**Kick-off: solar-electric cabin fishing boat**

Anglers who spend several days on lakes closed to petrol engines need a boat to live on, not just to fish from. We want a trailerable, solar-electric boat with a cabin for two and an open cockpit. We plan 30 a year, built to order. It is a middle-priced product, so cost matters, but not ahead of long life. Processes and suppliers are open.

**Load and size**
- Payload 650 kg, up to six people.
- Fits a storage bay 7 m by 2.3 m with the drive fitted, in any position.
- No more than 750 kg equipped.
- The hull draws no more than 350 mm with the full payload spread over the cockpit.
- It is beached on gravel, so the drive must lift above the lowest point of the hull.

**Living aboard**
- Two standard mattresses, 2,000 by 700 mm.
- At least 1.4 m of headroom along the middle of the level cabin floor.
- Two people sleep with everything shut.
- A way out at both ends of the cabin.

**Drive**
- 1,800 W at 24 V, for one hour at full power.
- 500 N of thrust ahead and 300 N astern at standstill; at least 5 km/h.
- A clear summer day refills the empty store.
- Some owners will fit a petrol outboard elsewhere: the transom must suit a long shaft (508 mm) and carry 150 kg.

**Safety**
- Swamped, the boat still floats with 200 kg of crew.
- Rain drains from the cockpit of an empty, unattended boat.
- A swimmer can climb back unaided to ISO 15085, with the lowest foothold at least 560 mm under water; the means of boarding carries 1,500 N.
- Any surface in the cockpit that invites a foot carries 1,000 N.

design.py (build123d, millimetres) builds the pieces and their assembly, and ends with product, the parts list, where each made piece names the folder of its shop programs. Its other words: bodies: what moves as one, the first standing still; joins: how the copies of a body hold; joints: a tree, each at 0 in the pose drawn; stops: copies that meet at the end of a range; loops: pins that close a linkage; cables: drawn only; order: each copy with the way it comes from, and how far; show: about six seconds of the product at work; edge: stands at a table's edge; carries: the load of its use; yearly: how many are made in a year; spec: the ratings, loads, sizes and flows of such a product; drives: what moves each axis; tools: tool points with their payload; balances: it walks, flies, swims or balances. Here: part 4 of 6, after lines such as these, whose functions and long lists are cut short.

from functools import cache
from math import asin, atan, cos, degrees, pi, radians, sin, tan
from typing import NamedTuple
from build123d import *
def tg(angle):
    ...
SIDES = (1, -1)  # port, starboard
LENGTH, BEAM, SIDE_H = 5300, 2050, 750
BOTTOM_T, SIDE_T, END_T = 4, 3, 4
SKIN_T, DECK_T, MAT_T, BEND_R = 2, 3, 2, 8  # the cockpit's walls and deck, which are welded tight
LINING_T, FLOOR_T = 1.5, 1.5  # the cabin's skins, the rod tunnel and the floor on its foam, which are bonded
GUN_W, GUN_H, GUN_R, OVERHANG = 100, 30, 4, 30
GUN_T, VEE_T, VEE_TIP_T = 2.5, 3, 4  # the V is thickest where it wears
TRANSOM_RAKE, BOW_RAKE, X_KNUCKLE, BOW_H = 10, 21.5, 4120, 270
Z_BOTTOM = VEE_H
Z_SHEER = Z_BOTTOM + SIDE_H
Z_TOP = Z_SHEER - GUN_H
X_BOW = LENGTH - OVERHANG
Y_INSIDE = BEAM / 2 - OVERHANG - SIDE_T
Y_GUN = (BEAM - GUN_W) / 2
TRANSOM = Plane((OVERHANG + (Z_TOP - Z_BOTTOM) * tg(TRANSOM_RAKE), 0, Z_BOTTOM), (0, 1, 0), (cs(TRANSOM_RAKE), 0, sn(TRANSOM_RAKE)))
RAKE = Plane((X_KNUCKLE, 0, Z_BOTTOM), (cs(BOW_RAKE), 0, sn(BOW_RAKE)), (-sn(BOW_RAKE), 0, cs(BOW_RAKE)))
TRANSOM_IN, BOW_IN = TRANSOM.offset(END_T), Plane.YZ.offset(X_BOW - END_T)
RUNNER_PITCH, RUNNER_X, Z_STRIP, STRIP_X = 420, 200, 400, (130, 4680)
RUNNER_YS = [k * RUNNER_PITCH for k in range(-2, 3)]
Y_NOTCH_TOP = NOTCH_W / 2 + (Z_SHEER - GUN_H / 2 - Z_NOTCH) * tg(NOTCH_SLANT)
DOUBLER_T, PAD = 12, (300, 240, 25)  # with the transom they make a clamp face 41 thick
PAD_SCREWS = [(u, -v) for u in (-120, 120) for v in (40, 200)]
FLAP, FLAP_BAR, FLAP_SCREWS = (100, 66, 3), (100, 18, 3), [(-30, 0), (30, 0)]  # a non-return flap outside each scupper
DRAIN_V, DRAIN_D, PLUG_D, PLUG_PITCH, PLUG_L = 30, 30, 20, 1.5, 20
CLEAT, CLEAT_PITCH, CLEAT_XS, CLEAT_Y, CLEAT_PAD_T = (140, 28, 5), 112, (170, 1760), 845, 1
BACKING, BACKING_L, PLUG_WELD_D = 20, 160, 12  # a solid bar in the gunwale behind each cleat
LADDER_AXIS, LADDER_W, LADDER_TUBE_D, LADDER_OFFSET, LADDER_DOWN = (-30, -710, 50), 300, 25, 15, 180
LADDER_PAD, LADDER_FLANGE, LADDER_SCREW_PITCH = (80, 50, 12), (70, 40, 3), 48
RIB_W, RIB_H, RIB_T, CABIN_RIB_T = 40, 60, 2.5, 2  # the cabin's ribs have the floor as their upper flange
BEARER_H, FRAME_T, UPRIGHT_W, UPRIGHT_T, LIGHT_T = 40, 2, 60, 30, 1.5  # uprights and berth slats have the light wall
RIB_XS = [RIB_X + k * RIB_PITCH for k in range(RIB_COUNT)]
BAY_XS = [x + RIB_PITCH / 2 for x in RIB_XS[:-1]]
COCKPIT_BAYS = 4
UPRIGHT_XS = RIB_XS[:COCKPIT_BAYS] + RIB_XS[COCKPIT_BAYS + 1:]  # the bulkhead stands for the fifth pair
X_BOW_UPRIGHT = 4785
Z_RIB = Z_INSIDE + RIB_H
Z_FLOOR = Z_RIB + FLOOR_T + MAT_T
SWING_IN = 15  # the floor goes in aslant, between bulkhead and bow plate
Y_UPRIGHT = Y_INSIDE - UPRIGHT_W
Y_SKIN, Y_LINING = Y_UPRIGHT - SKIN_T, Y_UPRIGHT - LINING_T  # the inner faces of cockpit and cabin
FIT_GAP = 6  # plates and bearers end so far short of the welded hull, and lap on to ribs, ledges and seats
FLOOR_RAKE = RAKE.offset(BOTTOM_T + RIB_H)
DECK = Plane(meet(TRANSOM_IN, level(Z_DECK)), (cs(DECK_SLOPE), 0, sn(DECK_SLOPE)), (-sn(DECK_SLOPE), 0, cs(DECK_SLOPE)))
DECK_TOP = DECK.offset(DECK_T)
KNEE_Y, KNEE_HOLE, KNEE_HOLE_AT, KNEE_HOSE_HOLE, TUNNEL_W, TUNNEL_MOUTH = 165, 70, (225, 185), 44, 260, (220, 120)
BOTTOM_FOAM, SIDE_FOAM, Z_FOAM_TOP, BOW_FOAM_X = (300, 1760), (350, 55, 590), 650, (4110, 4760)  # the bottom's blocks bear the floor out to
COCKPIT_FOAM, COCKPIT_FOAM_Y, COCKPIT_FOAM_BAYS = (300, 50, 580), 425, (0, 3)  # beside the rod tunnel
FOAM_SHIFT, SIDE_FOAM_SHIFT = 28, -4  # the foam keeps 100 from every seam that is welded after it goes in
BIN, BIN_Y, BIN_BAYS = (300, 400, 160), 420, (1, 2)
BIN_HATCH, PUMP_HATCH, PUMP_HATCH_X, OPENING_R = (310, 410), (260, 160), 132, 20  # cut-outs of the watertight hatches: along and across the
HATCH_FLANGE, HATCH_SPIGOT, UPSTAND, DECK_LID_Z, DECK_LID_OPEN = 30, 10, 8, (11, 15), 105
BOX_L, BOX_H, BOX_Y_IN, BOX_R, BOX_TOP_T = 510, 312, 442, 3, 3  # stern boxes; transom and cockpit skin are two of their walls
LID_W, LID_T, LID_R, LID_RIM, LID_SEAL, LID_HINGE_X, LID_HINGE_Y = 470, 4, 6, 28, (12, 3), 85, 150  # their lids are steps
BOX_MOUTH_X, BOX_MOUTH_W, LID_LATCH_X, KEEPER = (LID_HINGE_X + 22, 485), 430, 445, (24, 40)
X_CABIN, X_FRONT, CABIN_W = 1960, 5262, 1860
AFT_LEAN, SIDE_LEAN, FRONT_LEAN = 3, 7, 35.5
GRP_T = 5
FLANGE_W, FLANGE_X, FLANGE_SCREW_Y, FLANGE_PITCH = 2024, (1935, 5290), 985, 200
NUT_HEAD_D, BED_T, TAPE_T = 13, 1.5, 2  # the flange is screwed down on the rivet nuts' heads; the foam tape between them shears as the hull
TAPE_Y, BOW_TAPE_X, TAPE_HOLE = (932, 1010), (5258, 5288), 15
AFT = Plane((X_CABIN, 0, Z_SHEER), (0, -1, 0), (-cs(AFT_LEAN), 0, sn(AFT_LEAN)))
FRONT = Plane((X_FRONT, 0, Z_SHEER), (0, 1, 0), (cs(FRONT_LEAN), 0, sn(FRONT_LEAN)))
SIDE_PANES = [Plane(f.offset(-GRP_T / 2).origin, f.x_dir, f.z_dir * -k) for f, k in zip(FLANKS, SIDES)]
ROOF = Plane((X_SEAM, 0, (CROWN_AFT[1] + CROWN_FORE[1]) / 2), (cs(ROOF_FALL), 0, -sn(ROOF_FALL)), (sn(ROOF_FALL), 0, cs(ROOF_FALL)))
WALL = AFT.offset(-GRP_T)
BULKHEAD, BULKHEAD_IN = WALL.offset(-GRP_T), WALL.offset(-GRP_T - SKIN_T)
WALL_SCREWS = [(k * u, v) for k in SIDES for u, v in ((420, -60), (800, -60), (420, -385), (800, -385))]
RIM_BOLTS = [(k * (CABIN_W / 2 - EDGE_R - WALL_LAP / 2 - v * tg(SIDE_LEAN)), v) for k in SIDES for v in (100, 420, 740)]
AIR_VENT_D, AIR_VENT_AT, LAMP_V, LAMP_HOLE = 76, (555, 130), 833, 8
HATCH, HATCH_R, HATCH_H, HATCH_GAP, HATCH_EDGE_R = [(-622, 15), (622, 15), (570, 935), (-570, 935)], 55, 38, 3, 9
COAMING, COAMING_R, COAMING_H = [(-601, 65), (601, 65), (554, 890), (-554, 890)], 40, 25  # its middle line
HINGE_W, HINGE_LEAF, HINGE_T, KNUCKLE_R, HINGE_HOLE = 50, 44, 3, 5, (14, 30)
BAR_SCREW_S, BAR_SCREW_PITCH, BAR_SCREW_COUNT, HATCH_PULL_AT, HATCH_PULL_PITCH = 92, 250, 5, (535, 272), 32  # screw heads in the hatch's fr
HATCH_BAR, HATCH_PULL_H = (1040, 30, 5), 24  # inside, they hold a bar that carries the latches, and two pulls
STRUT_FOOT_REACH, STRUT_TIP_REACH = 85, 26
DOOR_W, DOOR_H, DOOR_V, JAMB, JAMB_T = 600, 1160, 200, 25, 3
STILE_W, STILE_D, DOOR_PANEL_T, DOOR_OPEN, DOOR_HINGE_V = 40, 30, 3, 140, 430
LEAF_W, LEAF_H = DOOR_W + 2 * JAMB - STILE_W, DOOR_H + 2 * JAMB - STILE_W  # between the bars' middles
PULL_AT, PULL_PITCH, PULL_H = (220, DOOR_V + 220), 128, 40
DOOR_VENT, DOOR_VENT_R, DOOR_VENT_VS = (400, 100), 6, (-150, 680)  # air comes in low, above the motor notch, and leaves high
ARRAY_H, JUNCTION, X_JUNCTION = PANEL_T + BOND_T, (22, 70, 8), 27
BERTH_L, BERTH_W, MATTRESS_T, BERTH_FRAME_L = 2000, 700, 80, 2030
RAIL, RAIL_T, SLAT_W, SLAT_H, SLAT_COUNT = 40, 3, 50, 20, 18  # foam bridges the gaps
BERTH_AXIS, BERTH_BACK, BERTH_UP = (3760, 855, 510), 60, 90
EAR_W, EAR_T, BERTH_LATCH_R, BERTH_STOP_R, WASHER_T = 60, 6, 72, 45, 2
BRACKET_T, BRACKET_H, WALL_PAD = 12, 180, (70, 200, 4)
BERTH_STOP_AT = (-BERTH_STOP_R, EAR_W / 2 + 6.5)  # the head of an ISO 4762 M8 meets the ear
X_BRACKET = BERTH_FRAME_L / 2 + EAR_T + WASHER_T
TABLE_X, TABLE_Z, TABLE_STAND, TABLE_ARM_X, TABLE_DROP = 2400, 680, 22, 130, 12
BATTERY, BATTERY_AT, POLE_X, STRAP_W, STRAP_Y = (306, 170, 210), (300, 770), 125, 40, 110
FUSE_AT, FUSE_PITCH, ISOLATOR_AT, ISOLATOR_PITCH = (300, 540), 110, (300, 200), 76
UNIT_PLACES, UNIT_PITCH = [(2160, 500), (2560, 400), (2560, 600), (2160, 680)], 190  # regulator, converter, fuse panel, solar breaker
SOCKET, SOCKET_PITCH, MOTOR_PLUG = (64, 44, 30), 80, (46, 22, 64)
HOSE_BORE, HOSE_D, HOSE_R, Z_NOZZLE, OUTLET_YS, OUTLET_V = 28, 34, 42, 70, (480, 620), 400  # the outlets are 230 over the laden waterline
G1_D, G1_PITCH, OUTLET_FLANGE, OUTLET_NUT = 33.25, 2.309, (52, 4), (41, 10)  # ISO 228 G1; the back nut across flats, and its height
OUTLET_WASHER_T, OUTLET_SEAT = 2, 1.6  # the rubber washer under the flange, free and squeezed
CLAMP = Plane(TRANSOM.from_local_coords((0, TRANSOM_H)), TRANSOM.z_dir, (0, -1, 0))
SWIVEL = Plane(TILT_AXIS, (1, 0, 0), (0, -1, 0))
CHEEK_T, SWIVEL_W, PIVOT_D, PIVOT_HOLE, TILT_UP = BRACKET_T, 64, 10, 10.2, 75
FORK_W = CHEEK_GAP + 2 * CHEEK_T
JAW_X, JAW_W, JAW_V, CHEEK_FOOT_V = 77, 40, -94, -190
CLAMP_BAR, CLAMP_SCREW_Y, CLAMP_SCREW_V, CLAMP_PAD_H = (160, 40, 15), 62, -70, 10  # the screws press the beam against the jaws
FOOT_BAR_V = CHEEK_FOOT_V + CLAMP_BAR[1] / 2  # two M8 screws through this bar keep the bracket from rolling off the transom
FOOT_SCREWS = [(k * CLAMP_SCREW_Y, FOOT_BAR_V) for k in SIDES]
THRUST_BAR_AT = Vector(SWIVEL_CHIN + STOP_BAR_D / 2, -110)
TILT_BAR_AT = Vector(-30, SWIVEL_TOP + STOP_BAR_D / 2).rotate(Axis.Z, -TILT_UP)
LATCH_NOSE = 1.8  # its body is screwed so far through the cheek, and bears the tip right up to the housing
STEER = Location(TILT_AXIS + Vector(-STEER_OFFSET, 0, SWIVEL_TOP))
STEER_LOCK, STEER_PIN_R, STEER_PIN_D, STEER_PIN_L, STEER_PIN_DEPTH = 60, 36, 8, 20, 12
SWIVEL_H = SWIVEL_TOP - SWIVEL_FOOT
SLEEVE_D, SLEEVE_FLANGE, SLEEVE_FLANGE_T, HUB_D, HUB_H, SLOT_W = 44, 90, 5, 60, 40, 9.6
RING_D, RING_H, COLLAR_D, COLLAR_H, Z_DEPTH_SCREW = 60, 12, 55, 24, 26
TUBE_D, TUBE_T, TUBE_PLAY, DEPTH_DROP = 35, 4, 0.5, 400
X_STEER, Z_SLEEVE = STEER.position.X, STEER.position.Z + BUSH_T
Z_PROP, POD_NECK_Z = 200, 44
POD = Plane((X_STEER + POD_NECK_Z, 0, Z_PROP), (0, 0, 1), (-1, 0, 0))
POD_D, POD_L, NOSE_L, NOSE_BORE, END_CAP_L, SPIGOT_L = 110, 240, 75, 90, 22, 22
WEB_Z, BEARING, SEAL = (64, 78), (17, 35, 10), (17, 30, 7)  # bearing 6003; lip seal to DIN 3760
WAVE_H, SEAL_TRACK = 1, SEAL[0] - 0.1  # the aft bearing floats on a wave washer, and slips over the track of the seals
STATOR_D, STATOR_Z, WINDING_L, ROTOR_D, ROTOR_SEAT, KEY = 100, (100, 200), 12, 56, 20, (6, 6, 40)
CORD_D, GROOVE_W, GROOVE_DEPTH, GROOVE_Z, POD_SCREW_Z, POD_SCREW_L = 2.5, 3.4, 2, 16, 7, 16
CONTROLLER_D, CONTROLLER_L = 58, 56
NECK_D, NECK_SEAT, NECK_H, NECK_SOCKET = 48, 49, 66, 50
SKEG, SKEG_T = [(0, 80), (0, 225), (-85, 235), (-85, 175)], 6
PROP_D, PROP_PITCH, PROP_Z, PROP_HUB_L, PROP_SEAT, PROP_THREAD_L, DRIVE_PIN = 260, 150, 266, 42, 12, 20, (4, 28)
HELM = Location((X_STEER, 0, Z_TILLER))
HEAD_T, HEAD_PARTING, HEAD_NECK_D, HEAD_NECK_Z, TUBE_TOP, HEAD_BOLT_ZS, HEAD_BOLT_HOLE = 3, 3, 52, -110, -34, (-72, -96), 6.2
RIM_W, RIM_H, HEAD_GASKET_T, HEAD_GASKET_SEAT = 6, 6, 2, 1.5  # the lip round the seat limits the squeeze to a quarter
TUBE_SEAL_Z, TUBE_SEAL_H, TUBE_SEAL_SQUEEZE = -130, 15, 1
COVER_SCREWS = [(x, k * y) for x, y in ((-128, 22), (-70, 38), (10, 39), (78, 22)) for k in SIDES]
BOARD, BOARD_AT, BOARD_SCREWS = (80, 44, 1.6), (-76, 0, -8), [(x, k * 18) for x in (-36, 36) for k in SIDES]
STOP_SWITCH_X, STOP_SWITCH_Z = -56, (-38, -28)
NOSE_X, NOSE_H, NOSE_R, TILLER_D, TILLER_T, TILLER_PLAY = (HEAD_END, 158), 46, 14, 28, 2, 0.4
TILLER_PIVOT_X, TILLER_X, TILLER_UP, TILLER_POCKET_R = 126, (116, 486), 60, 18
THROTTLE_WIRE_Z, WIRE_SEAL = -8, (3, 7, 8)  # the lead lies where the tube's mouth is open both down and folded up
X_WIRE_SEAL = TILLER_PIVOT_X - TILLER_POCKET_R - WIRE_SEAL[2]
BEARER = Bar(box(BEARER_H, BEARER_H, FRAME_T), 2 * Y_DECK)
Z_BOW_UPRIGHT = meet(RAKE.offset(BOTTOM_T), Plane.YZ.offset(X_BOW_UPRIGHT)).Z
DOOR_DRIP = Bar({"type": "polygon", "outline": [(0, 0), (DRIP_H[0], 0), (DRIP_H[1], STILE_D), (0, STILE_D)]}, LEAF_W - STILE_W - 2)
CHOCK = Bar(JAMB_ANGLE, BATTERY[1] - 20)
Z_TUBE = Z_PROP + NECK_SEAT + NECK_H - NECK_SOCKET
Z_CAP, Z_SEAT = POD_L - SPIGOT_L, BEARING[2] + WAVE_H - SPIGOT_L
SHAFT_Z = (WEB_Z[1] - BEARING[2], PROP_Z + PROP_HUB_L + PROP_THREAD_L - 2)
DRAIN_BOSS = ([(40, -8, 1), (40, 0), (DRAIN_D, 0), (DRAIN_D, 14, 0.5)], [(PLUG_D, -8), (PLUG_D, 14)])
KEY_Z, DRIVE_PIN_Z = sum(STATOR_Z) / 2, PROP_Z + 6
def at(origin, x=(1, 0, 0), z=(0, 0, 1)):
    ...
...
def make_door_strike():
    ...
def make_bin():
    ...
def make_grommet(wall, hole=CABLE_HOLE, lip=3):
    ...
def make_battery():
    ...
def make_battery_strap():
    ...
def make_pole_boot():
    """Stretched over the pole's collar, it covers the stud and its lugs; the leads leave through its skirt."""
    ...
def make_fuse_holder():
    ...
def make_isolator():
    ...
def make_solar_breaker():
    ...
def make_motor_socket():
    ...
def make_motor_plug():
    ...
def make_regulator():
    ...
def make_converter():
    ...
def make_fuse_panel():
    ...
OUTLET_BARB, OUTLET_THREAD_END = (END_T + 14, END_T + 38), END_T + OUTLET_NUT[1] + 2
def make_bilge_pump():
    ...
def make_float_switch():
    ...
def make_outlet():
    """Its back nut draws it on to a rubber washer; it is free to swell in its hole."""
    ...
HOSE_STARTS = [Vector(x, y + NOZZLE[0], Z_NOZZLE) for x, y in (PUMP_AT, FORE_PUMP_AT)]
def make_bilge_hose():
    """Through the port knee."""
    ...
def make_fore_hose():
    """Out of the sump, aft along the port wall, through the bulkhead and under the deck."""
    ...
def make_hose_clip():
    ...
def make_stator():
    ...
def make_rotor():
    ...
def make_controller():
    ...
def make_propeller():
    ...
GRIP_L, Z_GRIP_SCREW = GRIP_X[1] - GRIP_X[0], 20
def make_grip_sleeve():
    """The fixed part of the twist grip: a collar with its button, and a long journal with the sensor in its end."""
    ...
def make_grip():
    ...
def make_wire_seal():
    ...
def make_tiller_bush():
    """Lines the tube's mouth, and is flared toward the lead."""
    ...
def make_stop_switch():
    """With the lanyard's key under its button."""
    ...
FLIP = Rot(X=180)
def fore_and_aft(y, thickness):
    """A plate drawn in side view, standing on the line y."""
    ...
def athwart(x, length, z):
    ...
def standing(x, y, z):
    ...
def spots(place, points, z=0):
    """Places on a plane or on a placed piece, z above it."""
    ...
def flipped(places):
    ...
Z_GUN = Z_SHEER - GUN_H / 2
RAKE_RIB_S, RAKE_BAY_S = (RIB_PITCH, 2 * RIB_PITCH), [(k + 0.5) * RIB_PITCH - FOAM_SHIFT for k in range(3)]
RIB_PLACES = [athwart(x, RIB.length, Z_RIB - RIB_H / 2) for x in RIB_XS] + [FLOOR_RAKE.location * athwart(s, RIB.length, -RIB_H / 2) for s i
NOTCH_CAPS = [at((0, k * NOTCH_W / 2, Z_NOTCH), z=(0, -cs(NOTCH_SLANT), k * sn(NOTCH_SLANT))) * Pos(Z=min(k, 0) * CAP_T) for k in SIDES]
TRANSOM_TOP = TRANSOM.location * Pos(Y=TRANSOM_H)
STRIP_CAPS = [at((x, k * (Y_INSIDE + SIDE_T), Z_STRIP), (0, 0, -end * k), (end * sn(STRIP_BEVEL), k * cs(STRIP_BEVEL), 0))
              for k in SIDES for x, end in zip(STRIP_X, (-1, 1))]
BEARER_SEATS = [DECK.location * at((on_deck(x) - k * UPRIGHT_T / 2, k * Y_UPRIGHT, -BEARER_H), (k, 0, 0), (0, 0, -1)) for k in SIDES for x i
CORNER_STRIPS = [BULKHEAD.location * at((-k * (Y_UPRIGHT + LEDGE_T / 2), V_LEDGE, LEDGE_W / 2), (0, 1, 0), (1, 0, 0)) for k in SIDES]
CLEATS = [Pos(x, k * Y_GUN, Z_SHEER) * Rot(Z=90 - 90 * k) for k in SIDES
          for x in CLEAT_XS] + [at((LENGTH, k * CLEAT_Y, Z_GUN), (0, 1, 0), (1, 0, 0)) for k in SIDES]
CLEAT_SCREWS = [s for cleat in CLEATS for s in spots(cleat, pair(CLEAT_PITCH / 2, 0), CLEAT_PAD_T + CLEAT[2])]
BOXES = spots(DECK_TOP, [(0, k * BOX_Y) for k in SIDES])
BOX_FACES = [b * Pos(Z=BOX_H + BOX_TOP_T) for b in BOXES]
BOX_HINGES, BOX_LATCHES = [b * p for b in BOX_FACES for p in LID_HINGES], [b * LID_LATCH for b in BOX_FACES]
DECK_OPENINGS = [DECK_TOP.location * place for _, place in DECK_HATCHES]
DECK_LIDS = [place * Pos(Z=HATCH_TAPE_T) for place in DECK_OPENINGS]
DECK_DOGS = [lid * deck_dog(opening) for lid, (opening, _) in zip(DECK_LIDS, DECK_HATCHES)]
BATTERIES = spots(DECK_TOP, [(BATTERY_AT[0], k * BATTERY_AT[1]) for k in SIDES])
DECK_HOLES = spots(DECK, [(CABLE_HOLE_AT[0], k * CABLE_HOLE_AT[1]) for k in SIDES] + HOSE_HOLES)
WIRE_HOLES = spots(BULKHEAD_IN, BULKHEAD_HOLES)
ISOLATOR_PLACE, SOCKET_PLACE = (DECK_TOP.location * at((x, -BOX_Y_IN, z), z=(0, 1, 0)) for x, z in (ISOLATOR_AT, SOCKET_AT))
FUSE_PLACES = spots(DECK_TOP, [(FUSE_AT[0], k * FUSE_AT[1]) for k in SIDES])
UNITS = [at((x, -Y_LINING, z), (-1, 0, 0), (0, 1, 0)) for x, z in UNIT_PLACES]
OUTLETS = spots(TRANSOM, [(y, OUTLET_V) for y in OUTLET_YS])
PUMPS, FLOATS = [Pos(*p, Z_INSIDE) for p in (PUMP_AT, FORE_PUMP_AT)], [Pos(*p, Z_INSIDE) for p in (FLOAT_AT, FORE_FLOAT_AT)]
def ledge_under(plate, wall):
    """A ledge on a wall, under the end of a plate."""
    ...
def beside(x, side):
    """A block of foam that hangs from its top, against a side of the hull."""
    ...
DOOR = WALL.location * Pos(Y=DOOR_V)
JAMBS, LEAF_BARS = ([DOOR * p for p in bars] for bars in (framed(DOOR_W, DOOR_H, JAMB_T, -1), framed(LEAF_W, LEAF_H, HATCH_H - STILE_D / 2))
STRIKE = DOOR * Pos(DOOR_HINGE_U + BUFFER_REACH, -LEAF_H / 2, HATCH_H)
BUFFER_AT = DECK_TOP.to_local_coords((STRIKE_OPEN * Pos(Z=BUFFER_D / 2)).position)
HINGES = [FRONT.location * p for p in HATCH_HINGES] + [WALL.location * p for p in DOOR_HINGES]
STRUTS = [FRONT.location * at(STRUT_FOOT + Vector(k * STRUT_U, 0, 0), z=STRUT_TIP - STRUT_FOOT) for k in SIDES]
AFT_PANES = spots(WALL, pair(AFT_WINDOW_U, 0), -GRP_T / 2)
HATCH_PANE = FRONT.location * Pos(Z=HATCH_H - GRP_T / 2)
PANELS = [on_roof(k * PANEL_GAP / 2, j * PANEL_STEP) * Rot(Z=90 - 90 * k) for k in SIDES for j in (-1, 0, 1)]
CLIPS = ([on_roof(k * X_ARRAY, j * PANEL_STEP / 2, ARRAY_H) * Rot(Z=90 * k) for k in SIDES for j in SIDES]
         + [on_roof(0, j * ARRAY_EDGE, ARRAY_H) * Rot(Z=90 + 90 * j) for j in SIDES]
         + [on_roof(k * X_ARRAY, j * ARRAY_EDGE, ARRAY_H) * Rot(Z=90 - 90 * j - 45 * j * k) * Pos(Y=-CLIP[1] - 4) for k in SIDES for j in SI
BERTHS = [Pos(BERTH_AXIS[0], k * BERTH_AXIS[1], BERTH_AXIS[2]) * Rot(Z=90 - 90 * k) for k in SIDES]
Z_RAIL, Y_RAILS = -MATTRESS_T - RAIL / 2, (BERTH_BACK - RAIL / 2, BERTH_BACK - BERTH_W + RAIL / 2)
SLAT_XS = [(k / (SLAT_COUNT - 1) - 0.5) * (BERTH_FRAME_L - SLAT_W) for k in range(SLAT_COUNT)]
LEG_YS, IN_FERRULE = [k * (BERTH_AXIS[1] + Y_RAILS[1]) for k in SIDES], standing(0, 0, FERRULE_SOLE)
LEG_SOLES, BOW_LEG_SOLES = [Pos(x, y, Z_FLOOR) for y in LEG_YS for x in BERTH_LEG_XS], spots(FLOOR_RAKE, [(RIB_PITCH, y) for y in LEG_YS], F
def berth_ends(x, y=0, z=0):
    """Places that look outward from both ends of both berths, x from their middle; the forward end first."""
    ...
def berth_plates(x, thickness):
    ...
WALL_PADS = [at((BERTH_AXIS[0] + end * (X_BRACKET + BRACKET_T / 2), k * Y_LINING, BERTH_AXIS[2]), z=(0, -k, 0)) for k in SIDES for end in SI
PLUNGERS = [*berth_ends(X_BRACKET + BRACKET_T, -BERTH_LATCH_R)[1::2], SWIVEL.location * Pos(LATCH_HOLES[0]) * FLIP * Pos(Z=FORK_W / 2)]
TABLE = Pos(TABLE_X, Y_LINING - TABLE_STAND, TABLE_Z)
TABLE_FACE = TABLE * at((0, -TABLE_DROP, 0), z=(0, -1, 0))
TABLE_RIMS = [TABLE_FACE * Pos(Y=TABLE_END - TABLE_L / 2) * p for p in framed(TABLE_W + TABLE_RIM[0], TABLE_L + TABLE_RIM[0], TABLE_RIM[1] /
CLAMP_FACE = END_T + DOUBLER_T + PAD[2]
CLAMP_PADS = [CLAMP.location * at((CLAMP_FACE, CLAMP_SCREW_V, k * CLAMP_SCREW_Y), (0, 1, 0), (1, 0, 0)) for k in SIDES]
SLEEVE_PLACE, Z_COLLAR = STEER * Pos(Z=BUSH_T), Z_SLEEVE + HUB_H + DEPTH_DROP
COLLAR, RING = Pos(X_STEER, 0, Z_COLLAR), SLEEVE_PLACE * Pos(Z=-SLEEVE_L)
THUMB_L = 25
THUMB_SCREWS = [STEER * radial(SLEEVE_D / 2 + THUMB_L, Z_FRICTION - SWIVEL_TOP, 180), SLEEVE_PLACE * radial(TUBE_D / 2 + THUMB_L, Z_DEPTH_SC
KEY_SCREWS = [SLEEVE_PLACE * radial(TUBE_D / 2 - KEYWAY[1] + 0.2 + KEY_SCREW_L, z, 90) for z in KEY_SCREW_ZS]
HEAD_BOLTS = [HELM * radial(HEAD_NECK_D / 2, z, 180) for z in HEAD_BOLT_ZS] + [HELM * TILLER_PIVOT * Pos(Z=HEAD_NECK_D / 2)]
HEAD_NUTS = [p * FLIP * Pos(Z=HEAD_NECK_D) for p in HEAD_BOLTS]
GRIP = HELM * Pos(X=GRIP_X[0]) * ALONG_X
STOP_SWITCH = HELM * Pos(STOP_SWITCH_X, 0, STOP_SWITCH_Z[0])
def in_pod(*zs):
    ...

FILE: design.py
# screws and nuts, by size
M6_FLANGE, M6_RIM = spots(WALL, WALL_SCREWS) + [Pos(p) for p in FLANGE_SCREWS], spots(AFT, RIM_BOLTS)
RIVET_NUTS, FLANGE_NUTS = spots(BULKHEAD, WALL_SCREWS), [Pos(p) * Pos(Z=-GRP_T) for p in FLANGE_SCREWS]
TEE_NUTS = flipped(spots(BULKHEAD, RIM_BOLTS))
M6_PAD = spots(TRANSOM_TOP, PAD_SCREWS, CLAMP_FACE + 1.6)
M5_HINGE = spots(FRONT, FRONT_HINGE_SCREWS, HINGE_T) + spots(FRONT, HATCH_HINGE_SCREWS, HATCH_H + HINGE_T) + spots(WALL, WALL_HINGE_SCREWS[:2], HINGE_T)
M5_BULKHEAD, M5_LOCK = spots(WALL, WALL_HINGE_SCREWS[2:], HINGE_T), spots(WALL, LOCK_SCREWS + PULL_SCREWS, HATCH_H - STILE_D)
M5_WASHERS = flipped(spots(FRONT, FRONT_HINGE_SCREWS, -GRP_T) + spots(FRONT, HATCH_HINGE_SCREWS, HATCH_H - GRP_T) + spots(BULKHEAD, WALL_HINGE_SCREWS[:2]))
M5_NUTS = [p * Pos(Z=1) for p in M5_WASHERS] + flipped(spots(BULKHEAD_IN, WALL_HINGE_SCREWS[2:]))
M5_FITTING = spots(FRONT, HATCH_FITTING_SCREWS, HATCH_H) + spots(FRONT, FRONT_STRUT_SCREWS)
M5_LATCH = spots(FRONT, HATCH_LATCH_SCREWS, HATCH_H - GRP_T)
M6_LADDER = [s for pad in LADDER_PADS for s in spots(pad, LADDER_HOLES, LADDER_PAD[2] + LADDER_FLANGE[2])]
STILE_TAPPERS = spots(WALL, STILE_SCREWS, HATCH_H + HINGE_T)
M5_LID, M5_LID_LATCH, BOX_TAPPERS = ([s for face in BOX_FACES for s in spots(face, holes, z)] for holes, z in (
    (LID_HINGE_SCREWS, LID_CRANK + HINGE_T), (LID_LATCH_SCREWS, LID_CRANK), (BOX_TOP_SCREWS, HINGE_T)))
LID_NUTS = [p * FLIP * Pos(Z=HINGE_T + LID_T) for p in M5_LID]
M5_FLAP, FLAP_NUTS = flipped(spots(TRANSOM, SCUPPER_SCREWS, -FLAP[2] - FLAP_BAR[2])), spots(TRANSOM_IN, SCUPPER_SCREWS)
M8_FOOT = flipped(spots(TRANSOM_TOP, FOOT_SCREWS, -CLAMP_BAR[2]))

SHEET_TAPPERS = ([at((x, Y_LINING - 3, z), z=(0, -1, 0)) for x, z in TABLE_SKIN_SCREWS] + [s for unit in UNITS for s in spots(unit, pair(UNIT_PITCH / 2, 0), 3)]
                 + spots(DECK_TOP, STRAP_SCREWS + FUSE_SCREWS, 3) + spots(ISOLATOR_PLACE, pair(ISOLATOR_PITCH / 2, 0), 3)
                 + spots(SOCKET_PLACE, pair(SOCKET_PITCH / 2, 0), 3))
TABLE_TAPPERS = flipped(spots(TABLE_FACE, TABLE_SCREWS, -3))
INNER_TAPPERS = spots(HELM, BOARD_POSTS, BOARD_AT[2] + BOARD[2])
COVER_TAPPERS = flipped(spots(HELM, COVER_SCREWS, COVER_SCREW_Z))


def copies(piece, places):
    return [place * piece for place in places]


if __name__ == "__main__":
    assembly = Compound(children=[
        Pos(Z=Z_BOTTOM) * make_bottom(),  # Bottom-1
        *copies(make_side(), [fore_and_aft(k * (Y_INSIDE + SIDE_T / 2), SIDE_T) for k in SIDES]),  # Side
        at((X_BOW - END_T, 0, Z_TOP - BOW_H / 2), (0, 1, 0), (1, 0, 0)) * make_bow_plate(),  # Bow plate-1
        TRANSOM.location * make_transom(),  # Transom-1
        *copies(make_notch_cap(), NOTCH_CAPS),  # Notch cap
        *copies(make_ladder_pad(), LADDER_PADS),  # Ladder pad
        Pos(LADDER_AXIS) * make_ladder_frame(),  # Ladder frame-1
        Pos(LADDER_AXIS) * make_ladder_steps(),  # Ladder steps-1
        *copies(make_scupper_flap(), [TRANSOM.location * p * Pos(Z=-FLAP[2]) for p in FLAPS]),  # Scupper flap
        *copies(make_flap_bar(), [TRANSOM.location * p * Pos(Z=-FLAP[2] - FLAP_BAR[2]) for p in FLAPS]),  # Flap bar
        TRANSOM_TOP * Pos(Z=END_T) * make_doubler(),  # Doubler-1
        TRANSOM_TOP * Pos(Z=END_T + DOUBLER_T) * make_clamp_pad(),  # Clamp pad-1
        *copies(make_knee(), [fore_and_aft(k * KNEE_Y, END_T) for k in SIDES]),  # Knee
        *copies(make_rib(), RIB_PLACES[:COCKPIT_BAYS]),  # Rib
        *copies(make_cabin_rib(), RIB_PLACES[COCKPIT_BAYS:]),  # Cabin rib
        *copies(make_upright(), [standing(x, k * (Y_INSIDE - UPRIGHT_W / 2), Z_RIB) for k in SIDES for x in UPRIGHT_XS]),  # Upright
        *copies(make_bow_upright(), [standing(X_BOW_UPRIGHT, k * (Y_INSIDE - UPRIGHT_W / 2), Z_BOW_UPRIGHT) for k in SIDES]),  # Bow upright
        *copies(make_deck_bearer(), [DECK.location * athwart(on_deck(x), BEARER.length, -BEARER_H / 2) for x in RIB_XS[:COCKPIT_BAYS]]),  # Deck bearer
        *copies(make_bearer_seat(), BEARER_SEATS),  # Bearer seat
        *copies(make_ledge(), [ledge_under(DECK, BULKHEAD), ledge_under(FLOOR_RAKE, BOW_IN)]),  # Ledge
        *copies(make_corner_strip(), CORNER_STRIPS),  # Corner strip
        *copies(make_runner(), [Pos(RUNNER_X, y, Z_BOTTOM) for y in RUNNER_YS]),  # Runner
        *copies(make_bow_runner(), spots(RAKE, [(0, y) for y in RUNNER_YS])),  # Bow runner
        *copies(make_rub_strip(), [at((STRIP_X[0], k * (Y_INSIDE + SIDE_T), Z_STRIP), z=(0, -k, 0)) for k in SIDES]),  # Rub strip
        *copies(make_strip_cap(), STRIP_CAPS),  # Strip cap
        Pos(GUN_W / 2, Y_GUN, Z_GUN) * make_port_gunwale(),  # Port gunwale-1
        Pos(GUN_W / 2, -Y_GUN, Z_GUN) * make_starboard_gunwale(),  # Starboard gunwale-1
        at((LENGTH - GUN_W / 2, Y_GUN, Z_GUN), (0, -1, 0)) * make_bow_gunwale(),  # Bow gunwale-1
        at((GUN_W / 2, Y_NOTCH_TOP, Z_GUN), (0, 1, 0)) * make_port_quarter_rail(),  # Port quarter rail-1
        at((GUN_W / 2, -Y_NOTCH_TOP, Z_GUN), (0, -1, 0)) * make_starboard_quarter_rail(),  # Starboard quarter rail-1
        BULKHEAD_IN.location * make_bulkhead(),  # Bulkhead-1
        Pos(Z=Z_RIB) * make_cabin_floor(),  # Cabin floor-1
        fore_and_aft(Y_LINING + LINING_T / 2, LINING_T) * make_port_cabin_skin(),  # Port cabin skin-1
        fore_and_aft(-Y_LINING - LINING_T / 2, LINING_T) * make_starboard_cabin_skin(),  # Starboard cabin skin-1
        DECK_TOP.location * Pos(Y=Y_UPRIGHT) * make_port_cockpit_skin(),  # Port cockpit skin-1
        DECK_TOP.location * Pos(Y=-Y_UPRIGHT) * make_starboard_cockpit_skin(),  # Starboard cockpit skin-1
        Pos(Z=Z_RIB) * make_rod_tunnel(),  # Rod tunnel-1
        DECK.location * make_cockpit_deck(),  # Cockpit deck-1
        *copies(make_bin_hatch_tape(), DECK_OPENINGS[:-1]),  # Bin hatch tape
        DECK_OPENINGS[-1] * make_pump_hatch_tape(),  # Pump hatch tape-1
        *copies(make_bin_hatch_frame(), DECK_LIDS[:-1]),  # Bin hatch frame
        *copies(make_bin_hatch_gasket(), DECK_LIDS[:-1]),  # Bin hatch gasket
        *copies(make_bin_lid(), DECK_LIDS[:-1]),  # Bin lid
        *copies(make_deck_dog(), DECK_DOGS[:-1]),  # Bin dog
        DECK_LIDS[-1] * make_pump_hatch_frame(),  # Pump hatch frame-1
        DECK_LIDS[-1] * make_pump_hatch_gasket(),  # Pump hatch gasket-1
        DECK_LIDS[-1] * make_pump_lid(),  # Pump lid-1
        DECK_DOGS[-1] * make_deck_dog(),  # Pump dog-1
        *copies(make_bin(), [Pos(BAY_XS[bay], k * BIN_Y, Z_RIB) for bay in BIN_BAYS for k in SIDES]),  # Bin
        DECK_TOP.location * make_deck_mat(),  # Deck mat-1
        Pos(Z=Z_FLOOR - MAT_T) * make_cabin_mat(),  # Cabin mat-1
        BOXES[0] * make_port_stern_box(),  # Port stern box-1
        BOXES[1] * make_starboard_stern_box(),  # Starboard stern box-1
        *copies(make_box_top(), [b * Pos(Z=BOX_H) for b in BOXES]),  # Box top
        *copies(make_lid_seal(), BOX_FACES),  # Lid seal
        *copies(make_box_lid(), [b * Pos(Z=LID_CRANK) * FLIP for b in BOX_FACES]),  # Box lid
        *copies(make_hinge_foot(LID_CRANK), BOX_HINGES),  # Lid hinge foot
        *copies(make_hinge_leaf(LID_CRANK), BOX_HINGES),  # Lid hinge leaf
        *copies(make_latch_body(LID_CAM), BOX_LATCHES),  # Lid latch body
        *copies(make_lid_cam(), BOX_LATCHES),  # Lid latch cam
        *copies(make_battery_chock(), [b * Rot(Z=turn) * at((BATTERY[0] / 2 + 0.5, CHOCK.length / 2, 0), (0, -1, 0)) for b in BATTERIES for turn in (0, 180)]),  # Battery chock
        *copies(make_bottom_foam(), [athwart(x + FOAM_SHIFT * (x > X_CABIN), BOTTOM_FOAM[1], Z_RIB - RIB_H / 2) for x in BAY_XS] + [FLOOR_RAKE.location * athwart(s, BOTTOM_FOAM[1], -RIB_H / 2) for s in RAKE_BAY_S]),  # Bottom foam
        *copies(make_side_foam(), [beside(x + SIDE_FOAM_SHIFT * (x < X_CABIN), k) for k in SIDES for x in BAY_XS]),  # Side foam
        *copies(make_bow_foam(), [beside(sum(BOW_FOAM_X) / 2, k) for k in SIDES]),  # Bow foam
        *copies(make_cockpit_foam(), [Pos(Y=k * COCKPIT_FOAM_Y) * athwart(BAY_XS[bay], COCKPIT_FOAM[2], Z_RIB + COCKPIT_FOAM[1] / 2) for bay in COCKPIT_FOAM_BAYS for k in SIDES]),  # Cockpit foam
        TRANSOM.location * Pos(Y=DRAIN_V) * make_drain_boss(),  # Drain boss-1
        TRANSOM.location * Pos(0, DRAIN_V, DRAIN_BOSS[0][0][1]) * FLIP * make_hex_bolt(PLUG_D, PLUG_L, 24, 8),  # Drain plug-1
        *copies(make_cleat_backing(), [c * Pos(-BACKING_L / 2, 0, -GUN_T - BACKING / 2) for c in CLEATS]),  # Cleat backing
        *copies(make_cleat_pad(), CLEATS),  # Cleat pad
        *copies(make_cleat(), [c * Pos(Z=CLEAT_PAD_T) for c in CLEATS]),  # Cleat

        *copies(make_side_tape(), [at((0, k * FLANGE_SCREW_Y, Z_SHEER + TAPE_T / 2), z=(0, 0, k)) for k in SIDES]),  # Side tape
        Pos(sum(BOW_TAPE_X) / 2, 0, Z_SHEER + TAPE_T / 2) * make_bow_tape(),  # Bow tape-1
        Location() * make_cabin_shell(),  # Cabin shell-1
        ROOF.location * make_roof_core(),  # Roof core-1
        ROOF.location * make_roof_liner(),  # Roof liner-1
        BULKHEAD.location * make_aft_wall(),  # Aft wall-1
        *copies(make_side_pane(), [p.location for p in SIDE_PANES]),  # Side pane
        *copies(make_side_gasket(), [p.location for p in SIDE_PANES]),  # Side gasket
        *copies(make_aft_pane(), AFT_PANES),  # Aft pane
        *copies(make_aft_gasket(), AFT_PANES),  # Aft gasket
        *copies(make_air_vent(), spots(WALL, pair(*AIR_VENT_AT))),  # Air vent
        WALL.location * Pos(Y=LAMP_V) * make_door_lamp(),  # Door lamp-1
        FRONT.location * make_hatch(),  # Hatch-1
        HATCH_PANE * make_hatch_pane(),  # Hatch pane-1
        HATCH_PANE * make_hatch_gasket(),  # Hatch gasket-1
        raised(FRONT, COAMING_H, FRONT_LEAN) * make_hatch_seal(),  # Hatch seal-1
        *copies(make_hinge_foot(), HINGES),  # Hinge foot
        *copies(make_hinge_leaf(), HINGES),  # Hinge leaf
        FRONT.location * Pos(-HATCH_BAR[0] / 2, BAR_SCREW_S, HATCH_H - GRP_T - HATCH_BAR[2] / 2) * make_latch_bar(),  # Latch bar-1
        *copies(make_hatch_pull(), [FRONT.location * p for p in HATCH_PULLS]),  # Hatch pull
        *copies(make_latch_body(HATCH_CAM), [FRONT.location * p for p in HATCH_LATCHES]),  # Latch body
        *copies(make_latch_cam(HATCH_CAM), [FRONT.location * p for p in HATCH_LATCHES]),  # Latch cam
        *copies(make_strut_bracket(STRUT_FOOT_REACH), [FRONT.location * p for p in STRUT_FEET]),  # Strut foot
        *copies(make_strut_bracket(STRUT_TIP_REACH), [FRONT.location * p for p in STRUT_TIPS]),  # Strut tip
        *copies(make_strut_tube(), STRUTS),  # Strut tube
        *copies(make_strut_rod(), STRUTS),  # Strut rod
        *copies(make_door_jamb(), JAMBS[:2]),  # Door jamb
        *copies(make_door_sill(), JAMBS[2:]),  # Door sill
        DOOR * Pos(Z=JAMB_T) * make_door_seal(),  # Door seal-1
        LEAF_BARS[0] * make_lock_stile(),  # Lock stile-1
        LEAF_BARS[1] * make_hinge_stile(),  # Hinge stile-1
        *copies(make_door_rail(), LEAF_BARS[2:]),  # Door rail
        WALL.location * Pos(Z=HATCH_H - STILE_D - DOOR_PANEL_T) * make_door_panel(),  # Door panel-1
        DOOR * Pos(-DOOR_DRIP.length / 2, (STILE_W - LEAF_H) / 2, HATCH_H - STILE_D) * make_door_drip(),  # Door drip-1
        *copies(make_door_vent(), spots(WALL, [(0, v) for v in DOOR_VENT_VS], HATCH_H - STILE_D)),  # Door vent
        WALL.location * DOOR_LOCK * make_latch_body(DOOR_CAM),  # Lock body-1
        WALL.location * DOOR_LOCK * make_lock_cam(),  # Lock cam-1
        WALL.location * DOOR_LOCK * make_lock_lever(),  # Lock lever-1
        WALL.location * Pos(*PULL_AT, HATCH_H - STILE_D - DOOR_PANEL_T) * FLIP * make_door_pull(),  # Door pull-1
        STRIKE * make_door_strike(),  # Door strike-1
        DECK_TOP.location * Pos(BUFFER_AT.X, BUFFER_AT.Y) * make_door_buffer(),  # Door buffer-1
        *copies(make_solar_laminate(), PANELS),  # Solar laminate
        *copies(make_solar_cells(), PANELS),  # Solar cells
        *copies(make_roof_cap(), [p * Pos(Z=ARRAY_H) for p in CAP_PLACES]),  # Roof cap
        *copies(make_panel_clip(), CLIPS),  # Panel clip

        *copies(make_berth_rail(), [b * Pos(-BERTH_FRAME_L / 2, y, Z_RAIL) for b in BERTHS for y in Y_RAILS]),  # Berth rail
        *copies(make_berth_slat(), [b * at((x, Y_RAILS[1] + RAIL / 2, -MATTRESS_T - SLAT_H / 2), (0, 1, 0), (0, 0, -1)) for b in BERTHS for x in SLAT_XS]),  # Berth slat
        *copies(make_berth_leg(), [p * IN_FERRULE for p in LEG_SOLES]),  # Berth leg
        *copies(make_bow_leg(), [p * IN_FERRULE for p in BOW_LEG_SOLES]),  # Bow leg
        *copies(make_ferrule(), LEG_SOLES + BOW_LEG_SOLES),  # Ferrule
        *copies(make_berth_ear(), berth_plates(BERTH_FRAME_L / 2, EAR_T)),  # Berth ear
        *copies(make_berth_bracket(), berth_plates(X_BRACKET, BRACKET_T)),  # Berth bracket
        *copies(make_wall_pad(), WALL_PADS),  # Wall pad
        *copies(make_mattress(), [b * Pos(0, BERTH_BACK - BERTH_W / 2, -MATTRESS_T) for b in BERTHS]),  # Mattress
        *copies(make_hex_bolt(PIVOT_D, 35), flipped(berth_ends(BERTH_FRAME_L / 2 - 0.2))),  # Berth bolt
        *copies(make_cap_screw(8, 12), flipped(berth_ends(X_BRACKET, *BERTH_STOP_AT))),  # Berth stop
        *copies(make_plunger_body(), PLUNGERS[:2]),  # Plunger body
        *copies(make_plunger_pin(), PLUNGERS[:2]),  # Plunger pin
        *copies(make_table_bracket(), spots(TABLE, pair(TABLE_ARM_X, 0))),  # Table bracket
        *copies(make_table_arm(), spots(TABLE, pair(TABLE_ARM_X, 0))),  # Table arm
        TABLE_FACE * make_table_top(),  # Table top-1
        *copies(make_long_rim(), TABLE_RIMS[:2]),  # Long rim
        *copies(make_short_rim(), TABLE_RIMS[2:]),  # Short rim

        *copies(make_battery(), BATTERIES),  # Battery
        *copies(make_battery_strap(), BATTERIES),  # Battery strap
        *copies(make_pole_boot(), [s for battery in BATTERIES for s in spots(battery, pair(POLE_X, 0), BATTERY[2])]),  # Pole boot
        FUSE_PLACES[0] * make_fuse_holder(),  # Link fuse-1
        FUSE_PLACES[1] * make_fuse_holder(),  # Main fuse-1
        SOCKET_PLACE * make_motor_socket(),  # Motor socket-1
        SOCKET_PLACE * make_motor_plug(),  # Motor plug-1
        ISOLATOR_PLACE * make_isolator(),  # Isolator-1
        UNITS[0] * make_regulator(),  # Solar regulator-1
        UNITS[1] * make_converter(),  # Converter-1
        UNITS[2] * make_fuse_panel(),  # Fuse panel-1
        UNITS[3] * make_solar_breaker(),  # Solar breaker-1
        *copies(make_grommet(DECK_T), DECK_HOLES),  # Deck grommet
        *copies(make_grommet(SKIN_T, lip=2), WIRE_HOLES),  # Bulkhead grommet
        *copies(make_grommet(END_T, KNEE_HOLE), [fore_and_aft(k * KNEE_Y, END_T) * Pos(KNEE_HOLE_AT) for k in SIDES]),  # Knee grommet
        *copies(make_bilge_pump(), PUMPS),  # Bilge pump
        *copies(make_float_switch(), FLOATS),  # Float switch
        *copies(make_outlet(), OUTLETS),  # Outlet
        *copies(make_ring(HOSE_D, OUTLET_FLANGE[0], OUTLET_WASHER_T), [p * Pos(Z=-OUTLET_WASHER_T) for p in OUTLETS]),  # Outlet washer
        *copies(hexagon(*OUTLET_NUT, G1_D), [p * Pos(Z=END_T) for p in OUTLETS]),  # Outlet nut
        Pos(HOSE_STARTS[0]) * make_bilge_hose(),  # Bilge hose-1
        Pos(HOSE_STARTS[1]) * make_fore_hose(),  # Fore hose-1
        *copies(make_hose_clip(), [at(p + Vector(0, 6, 0), (-1, 0, 0), (0, 1, 0)) for p in HOSE_STARTS] + [p * Pos(Z=OUTLET_BARB[0] + 6) for p in OUTLETS]),  # Hose clip

        *copies(make_bracket_cheek(), [CLAMP.location * Pos(Z=k * (CHEEK_T - FORK_W) / 2 - CHEEK_T / 2) for k in SIDES]),  # Bracket cheek

        CLAMP.location * standing(JAW_X - CLAMP_BAR[2] / 2, CLAMP_SCREW_V, -CLAMP_BAR[0] / 2) * make_clamp_beam(),  # Clamp beam-1
        CLAMP.location * standing(-CLAMP_BAR[2] / 2, FOOT_BAR_V, -CLAMP_BAR[0] / 2) * make_foot_bar(),  # Foot bar-1
        *copies(make_cap_screw(8, 30), M8_FOOT),  # Foot screw
        *copies(make_stop_bar(), [SWIVEL.location * Pos(p) for p in (THRUST_BAR_AT, TILT_BAR_AT)]),  # Stop bar
        *copies(make_clamp_screw(), [p * Pos(Z=4) for p in CLAMP_PADS]),  # Clamp screw
        *copies(make_thrust_pad(), CLAMP_PADS),  # Thrust pad
        SWIVEL.location * Pos(Z=FORK_W / 2) * make_hex_bolt(PIVOT_D, 110),  # Tilt bolt-1
        PLUNGERS[2] * make_plunger_body(LATCH_NOSE),  # Tilt plunger body-1
        PLUNGERS[2] * make_tapped_pin(),  # Tilt plunger pin-1
        PLUNGERS[2] * make_shear_tip(),  # Shear tip-1
        SWIVEL.location * make_swivel_housing(),  # Swivel housing-1
        *copies(make_steering_bush(), [STEER, STEER * Pos(Z=-SWIVEL_H) * FLIP]),  # Steering bush
        STEER * Pos(STEER_PIN_R, 0, -STEER_PIN_DEPTH) * make_dowel(STEER_PIN_D, STEER_PIN_L),  # Steering pin-1
        SLEEVE_PLACE * make_steering_sleeve(),  # Steering sleeve-1
        RING * make_sleeve_ring(),  # Sleeve ring-1
        RING * radial(SLEEVE_D / 2 + 8, RING_H / 2, 180) * make_set_screw(6, 8),  # Ring screw-1
        *copies(make_thumb_screw(THUMB_L), THUMB_SCREWS),  # Thumb screw
        *copies(make_dog_screw(), KEY_SCREWS),  # Key screw
        standing(X_STEER, 0, Z_TUBE) * make_shaft_tube(),  # Shaft tube-1
        COLLAR * make_depth_collar(),  # Depth collar-1
        COLLAR * radial(TUBE_D / 2 + 10, COLLAR_H / 2, 180) * make_set_screw(8, 10),  # Collar screw-1
        Pos(X_STEER, 0, Z_PROP + NECK_SEAT) * make_pod_neck(),  # Pod neck-1
        POD.location * make_pod_housing(),  # Pod housing-1
        POD.location * at((-POD_D / 2, SKEG_T / 2, 0), z=(0, -1, 0)) * make_skeg(),  # Skeg-1
        POD.location * make_nose_cone(),  # Nose cone-1
        POD.location * Pos(Z=POD_L) * make_end_cap(),  # End cap-1
        POD.location * Pos(Z=GROOVE_Z) * make_o_ring(NOSE_BORE),  # Nose O-ring-1
        POD.location * Pos(Z=POD_L - GROOVE_Z) * make_o_ring(STATOR_D),  # Cap O-ring-1
        POD.location * Pos(Z=SPIGOT_L - CONTROLLER_L) * make_controller(),  # Motor controller-1
        POD.location * make_stator(),  # Stator-1
        POD.location * make_rotor(),  # Rotor-1
        POD.location * make_propeller_shaft(),  # Propeller shaft-1
        POD.location * radial(KEY_FLOOR, KEY_Z) * make_key(),  # Rotor key-1
        *copies(make_outer_ring(), in_pod(SHAFT_Z[0], Z_CAP)),  # Bearing outer ring
        *copies(make_inner_ring(), in_pod(SHAFT_Z[0], Z_CAP)),  # Bearing inner ring
        POD.location * Pos(Z=Z_CAP + BEARING[2]) * make_ring(29.5, 34.5, WAVE_H),  # Wave washer-1
        *copies(make_lip_seal(), in_pod(*(POD_L + END_CAP_L - 1 - k * SEAL[2] for k in (2, 1)))),  # Lip seal
        POD.location * radial(-DRIVE_PIN[1] / 2, DRIVE_PIN_Z) * make_dowel(*DRIVE_PIN),  # Drive pin-1
        POD.location * Pos(Z=PROP_Z) * make_propeller(),  # Propeller-1
        POD.location * Pos(Z=PROP_Z + PROP_HUB_L) * make_ring(10.5, 20, 2),  # Propeller washer-1
        HELM * make_head_base(),  # Head base-1
        HELM * make_head_cover(),  # Head cover-1
        HELM * Pos(Z=HEAD_PARTING - HEAD_GASKET_SEAT) * make_head_gasket(),  # Head gasket-1
        *copies(make_cap_screw(6, 60), HEAD_BOLTS),  # Head bolt
        *copies(make_lock_nut(6), HEAD_NUTS),  # Head nut
        *copies(make_cable_gland(), [HELM * p for p in GLANDS]),  # Cable gland
        HELM * Pos(Z=TUBE_SEAL_Z) * make_tube_seal(),  # Tube seal-1
        HELM * Pos(BOARD_AT) * make_tiller_board(),  # Tiller board-1
        HELM * Pos(X_WIRE_SEAL, 0, THROTTLE_WIRE_Z) * ALONG_X * make_wire_seal(),  # Wire seal-1
        STOP_SWITCH * make_stop_switch(),  # Stop switch-1
        HELM * Pos(STOP_SWITCH_X, 0, STOP_SWITCH_Z[1]) * hexagon(18, 6, 12),  # Switch nut-1
        HELM * Pos(X=TILLER_X[0]) * Rot(X=90) * make_tiller_tube(),  # Tiller tube-1
        HELM * Pos(X=TILLER_X[0]) * ALONG_X * make_tiller_bush(),  # Tiller bush-1
        GRIP * make_grip_sleeve(),  # Grip sleeve-1
        GRIP * radial(TILLER_D / 2 + 6, Z_GRIP_SCREW, -90) * make_set_screw(4, 6),  # Grip screw-1
        GRIP * make_grip(),  # Grip-1

        *copies(make_flanged_screw(20), M6_FLANGE),  # Flange screw
        *copies(make_rivet_nut(), RIVET_NUTS),  # Rivet nut
        *copies(make_flange_nut(), FLANGE_NUTS),  # Flange nut
        *copies(make_flanged_screw(12), M6_RIM),  # Rim bolt
        *copies(make_tee_nut(), TEE_NUTS),  # Tee nut
        *copies(make_button_screw(6, 35), M6_PAD),  # Pad screw
        *copies(make_ring(6.4, 12, 1.6), [p * Pos(Z=-1.6) for p in M6_PAD]),  # Pad washer
        *copies(make_countersunk_screw(6, 25), CLEAT_SCREWS),  # Cleat screw
        *copies(make_button_screw(5, 16), M5_HINGE),  # Hinge screw
        *copies(make_button_screw(5, 20), M5_BULKHEAD),  # Bulkhead screw
        *copies(make_ring(5.3, 10, 1), M5_WASHERS),  # Washer M5
        *copies(make_lock_nut(5), M5_NUTS),  # Nut M5
        *copies(make_button_screw(5, 8), M5_LOCK),  # Lock screw
        *copies(make_button_screw(5, 10), M5_FITTING),  # Fitting screw
        *copies(make_countersunk_screw(5, 10), M5_LATCH),  # Latch screw
        *copies(make_cap_screw(6, 12), M6_LADDER),  # Ladder screw
        *copies(make_tapping_screw(4.8, 13), STILE_TAPPERS),  # Stile screw
        *copies(make_button_screw(5, 16), M5_LID),  # Lid screw
        *copies(make_lock_nut(5), LID_NUTS),  # Lid nut
        *copies(make_button_screw(5, 8), M5_LID_LATCH),  # Lid latch screw
        *copies(make_tapping_screw(4.8, 13), BOX_TAPPERS),  # Box screw
        *copies(make_button_screw(5, 20), M5_FLAP),  # Flap screw
        *copies(make_lock_nut(5), FLAP_NUTS),  # Flap nut
        *copies(make_tapping_screw(4.2, 9.5), SHEET_TAPPERS),  # Sheet screw
        *copies(make_tapping_screw(4.2, 13), TABLE_TAPPERS),  # Table screw
        *copies(make_tapping_screw(2.9, 9.5), INNER_TAPPERS),  # Board screw
        *copies(make_tapping_screw(2.9, 13), COVER_TAPPERS),  # Cover screw
        *copies(make_countersunk_screw(4, POD_SCREW_L), [POD.location * p for p in POD_SCREWS]),  # Pod screw
        *copies(make_ring(10.5, 20, WASHER_T), [*berth_ends(X_BRACKET - WASHER_T), *(SWIVEL.location * turn * Pos(Z=SWIVEL_W / 2) for turn in (FLIP, Pos()))]),  # Nylon washer
        *copies(make_lock_nut(10), [*berth_ends(X_BRACKET + BRACKET_T), SWIVEL.location * FLIP * Pos(Z=FORK_W / 2), *in_pod(PROP_Z + PROP_HUB_L + 2)]),  # Nut M10
    ])


# ================================================================ the product
def made(folder, material, finish, **more):
    return {"folder": folder, "material": material, "finish": finish, **more}


def bought(name, finish, material=None, grams=None, **more):
    return {"bought": name, "finish": finish, **({"material": material} if material else {}), **({"grams": grams} if grams else {}), **more}


def thread(male, d, pitch, start, end):
    return {"male": male, "d": d, "pitch": pitch, "from": list(start), "to": list(end)}


def tapped(points, depth=5):
    return [thread(False, 5, 0.8, (x, y, 0), (x, y, depth)) for x, y in points]


def each(name, first, last=None):
    """Copies 1 to first, or first to last."""
    return [f"{name}-{k}" for k in (range(first, last + 1) if last else range(1, first + 1))]


def way(place, sign=1):
    """The direction in which a place looks."""
    return tuple((place if isinstance(place, Plane) else Plane(place)).z_dir * sign)


def point(place, *local):
    return tuple(((place.location if isinstance(place, Plane) else place) * Pos(*local)).position)


def joined(how, one, *others):
    return [[other, one, how] for other in others]


def paired(how, ones, others):
    return [[one, other, how] for one, other in zip(ones, others, strict=True)]


def put(names, source=(0, 0, 1), travel=100, **more):
    return {"put": [names] if isinstance(names, str) else names, "from": tuple(source), "travel": travel, **more}


def swung_in(name):
    """Lowered aslant along the leaning bulkhead, then swung home about its aft edge."""
    return put(name, WALL.y_dir, 900, turn={"at": (FLOOR_LINE[0][0], 0, Z_RIB + FLOOR_T), "axis": TO_STARBOARD, "angle": SWING_IN})


def lined(k):
    skin, side = CABIN_SKINS[k], SIDES[k]
    return [{"group": skin[:-2], "steps": [put(skin), *[put(each(name, 2 * k + 1, 2 * k + 2), (0, -side, 0)) for name in ("Wall pad", "Berth bracket")]]},
            {"put": ["@" + skin[:-2]], "path": [(FIT_GAP - 1, 0, 200), tuple(WALL.y_dir * 700)]}]


def laid(names, how):
    return {"put": [names] if isinstance(names, str) else names, "in_place": how}


def driven(name, places, first=1, last=None, travel=40):
    """Screws, nuts or washers, each along its own axis."""
    steps = {}
    for k in range(first, (last or len(places)) + 1):
        steps.setdefault(tuple(round(v, 6) for v in way(places[k - 1])), []).append(f"{name}-{k}")
    return [put(names, source, travel) for source, names in steps.items()]


def lead(d, finish, *runs):
    """A cable through the corners of its runs, each run (body, corners); it is bent round every corner."""
    corners = [(body, Vector(p)) for body, points in runs for p in points]
    legs = [b - a for (_, a), (_, b) in zip(corners, corners[1:])]
    through = [[corners[0][0], tuple(corners[0][1]), tuple(legs[0].normalized())]]
    for k, (body, corner) in enumerate(corners[1:-1]):
        room = min(legs[k].length * (0.48 if k else 0.9), legs[k + 1].length * (0.48 if k < len(legs) - 2 else 0.9))
        reach = min(room, 8 * d * max(tg(legs[k].get_angle(legs[k + 1]) / 2), 0.5))
        through += [[body, tuple(corner + leg.normalized() * reach * sign), tuple(leg.normalized())] for leg, sign in ((legs[k], -1), (legs[k + 1], 1))]
    return {"d": d, "finish": finish, "through": [*through, [corners[-1][0], tuple(corners[-1][1]), tuple(legs[-1].normalized())]]}


PLATE, SECTION, BAR = "aluminium 5052-H32", "aluminium 6063-T6", "aluminium 6061-T6"
GRP, LAMINATE = "bakelite", "phenolic laminate"
GREY, DARK, WHITE, BLACK, BRIGHT = "#8fa0ab paint", "#4a5562 paint", "#eef2f5 paint", "black paint", "aluminium"
STEEL, RUBBER, TINTED = "stainless steel", "black rubber", "#1c2228 smoked clear"
UP, DOWN, FORE, ASTERN, TO_PORT, TO_STARBOARD = (0, 0, 1), (0, 0, -1), (1, 0, 0), (-1, 0, 0), (0, 1, 0), (0, -1, 0)
HULL_SIDES, GUNWALES = each("Side", 2), ["Port gunwale-1", "Starboard gunwale-1"]
QUARTER_RAILS, CABIN_SKINS = ["Port quarter rail-1", "Starboard quarter rail-1"], ["Port cabin skin-1", "Starboard cabin skin-1"]
STERN_BOXES, COCKPIT_SKINS = ["Port stern box-1", "Starboard stern box-1"], ["Port cockpit skin-1", "Starboard cockpit skin-1"]
TAPES = [*each("Side tape", 2), "Bow tape-1"]
RIBS = each("Rib", COCKPIT_BAYS) + each("Cabin rib", len(RIB_PLACES) - COCKPIT_BAYS)
UPRIGHT_RIBS = [RIBS[RIB_XS.index(x)] for x in UPRIGHT_XS]
SIDE_FOAMS = [[*each("Side foam", 1 + k * len(BAY_XS), (k + 1) * len(BAY_XS)), f"Bow foam-{k + 1}"] for k in (0, 1)]
DECK_LID_PARTS = [[f"{kind} {part}-{k}" for part in ("hatch frame", "hatch gasket", "lid", "dog")] for kind, k in (*(("Bin", k) for k in range(1, 5)), ("Pump", 1))]
HATCH_TAPES = [*each("Bin hatch tape", 4), "Pump hatch tape-1"]
DECK_LID_NAMES = [*(f"bin lid {k}" for k in range(1, 5)), "pump lid"]
UPRIGHTS = [each("Upright", 1 + k * len(UPRIGHT_XS), (k + 1) * len(UPRIGHT_XS)) for k in (0, 1)]
SLATS = [each("Berth slat", 1 + k * SLAT_COUNT, (k + 1) * SLAT_COUNT) for k in (0, 1)]
SEATS = [each("Bearer seat", 1 + k * COCKPIT_BAYS, (k + 1) * COCKPIT_BAYS) for k in (0, 1)]
LEGS = [[*each("Berth leg", 2 * k + 1, 2 * k + 2), f"Bow leg-{k + 1}"] for k in (0, 1)]
FERRULES = [[*each("Ferrule", 2 * k + 1, 2 * k + 2), f"Ferrule-{len(LEG_SOLES) + k + 1}"] for k in (0, 1)]
LADDER, LADDER_PARTS = "folding transom ladder, 2 + 2 rungs, tube 25 x 1.5, with friction hinges and stowing clips", ["Ladder frame-1", "Ladder steps-1"]
HINGE, LID_HINGE = "offset hinge, stainless, 38 mm crank", "offset hinge, stainless, 7 mm crank"
LATCH, LID_CATCH = "lever latch with friction and a tongue that draws 9, grip 33", "wing latch with friction, O-ring and a tongue that draws 3, grip 6"
LOCK = "door lock with two levers, key cylinder, friction and a tongue that draws 7, grip 27"
BIN_UNIT, PUMP_UNIT = (f"watertight hinged deck hatch for a {w} x {h} cut-out, with gasket and friction dog" for w, h in (BIN_HATCH, PUMP_HATCH))
DOOR_HOLDER, CONNECTOR = "magnetic door holder 60 N on a floor post, with its strike", "keyed waterproof two-pole power connector 48 V 120 A"
STRUT, PLUNGER = "gas strut 150 N with its end brackets", "spring index plunger M16 x 1.5 with lock nut and rest position, pin 10"
TILT_PLUNGER = "spring index plunger M16 x 1.5 with lock nut and rest position, pin 10 with an M6 hole for a tip"
TOMMY_SCREW, ANODISED = "transom clamp screw M10 by 90 with tommy bar and swivel pad", "black anodised aluminium"
FOLDER, PANEL = "self-locking folding table bracket 200 mm", "flexible solar panel 18 V 100 W"
MOTOR = "frameless brushless motor 24 V 1800 W, 12 Nm, 1400 rpm, with Hall sensors"
TWIST_GRIP = "sealed twist grip for 28 mm tube, Hall sensor 5 V giving 0.8 to 4.2 V, ahead and astern, with centre detent and friction"


def berth_steps(k):
    rails, ends = each("Berth rail", 2 * k + 1, 2 * k + 2), (2 * k + 1, 2 * k + 2)
    inboard = (0, -SIDES[k], 0)
    return [{"group": f"berth {k + 1}",
             "steps": [put(rails), put(SLATS[k]), put(LEGS[k], DOWN), put(f"Berth ear-{ends[0]}", FORE), put(f"Berth ear-{ends[1]}", ASTERN),
                       put(FERRULES[k][:2], DOWN), put(FERRULES[k][2], way(RAKE, -1))]},
            {"put": [f"@berth {k + 1}"], "path": [tuple(Vector(inboard) * 200), (0, 0, 900)]},
            put(each("Nylon washer", *ends), UP, 150), *driven("Berth bolt", flipped(berth_ends(0)), *ends), *driven("Nut M10", berth_ends(0), *ends),
            put(f"Berth stop-{ends[0]}", ASTERN, 20), put(f"Berth stop-{ends[1]}", FORE, 20),
            put([f"Plunger body-{k + 1}", f"Plunger pin-{k + 1}"], ASTERN, 30),
            {"put": [f"Mattress-{k + 1}"], "path": [tuple(Vector(inboard) * 200), (0, 0, 900)]}]


def box_lid_steps(k):
    two, four = (2 * k + 1, 2 * k + 2), (4 * k + 1, 4 * k + 4)
    return [{"group": f"box lid {k + 1}",
             "steps": [put(f"Box lid-{k + 1}"), put([f"Lid latch body-{k + 1}", f"Lid latch cam-{k + 1}"], way(DECK, -1)), *driven("Lid latch screw", M5_LID_LATCH, *two),
                       *[put([f"Lid hinge foot-{j}", f"Lid hinge leaf-{j}"], way(DECK)) for j in two], *driven("Lid screw", M5_LID, *four),
                       *driven("Lid nut", LID_NUTS, *four)]},
            put(f"Lid seal-{k + 1}", way(DECK)), {"put": [f"@box lid {k + 1}"], "path": [(0, -SIDES[k] * (KEEPER[1] - 8), 0), way(DECK, 100)]},
            *driven("Box screw", BOX_TAPPERS, *four)]


def box_lid_body(k):
    two, four = (2 * k + 1, 2 * k + 2), (4 * k + 1, 4 * k + 4)
    return [f"Box lid-{k + 1}", f"Lid latch body-{k + 1}", *each("Lid latch screw", *two), *each("Lid hinge leaf", *two), *each("Lid screw", *four),
            *each("Lid nut", *four)]


def hooked_in(parts, place, opening):
    """A shut deck hatch goes in aslant, its dog first."""
    frame = Plane(place)
    return {"put": parts, "turn": {"at": point(place, 0, -opening[1] / 2 - HATCH_FLANGE, 0), "axis": tuple(frame.x_dir), "angle": 10},
            "path": [tuple(frame.y_dir * 20), way(place, 100)]}


def backed(gunwale, *bars):
    """The cleats' bars slide into the gunwale from its ends, and are plug-welded."""
    return [{"group": gunwale[:-2], "steps": [put(gunwale), *[put(f"Cleat backing-{k}", source, travel) for k, source, travel in bars]]}, put("@" + gunwale[:-2])]


def through_mouth(name, first, sideways=0):
    """Off its place, forward and up through the mouth of a stern box."""
    return {"put": [name], "path": [tuple(first), tuple(DECK.x_dir * 150 + Vector(0, sideways, 0)), (0, 0, 700)]}
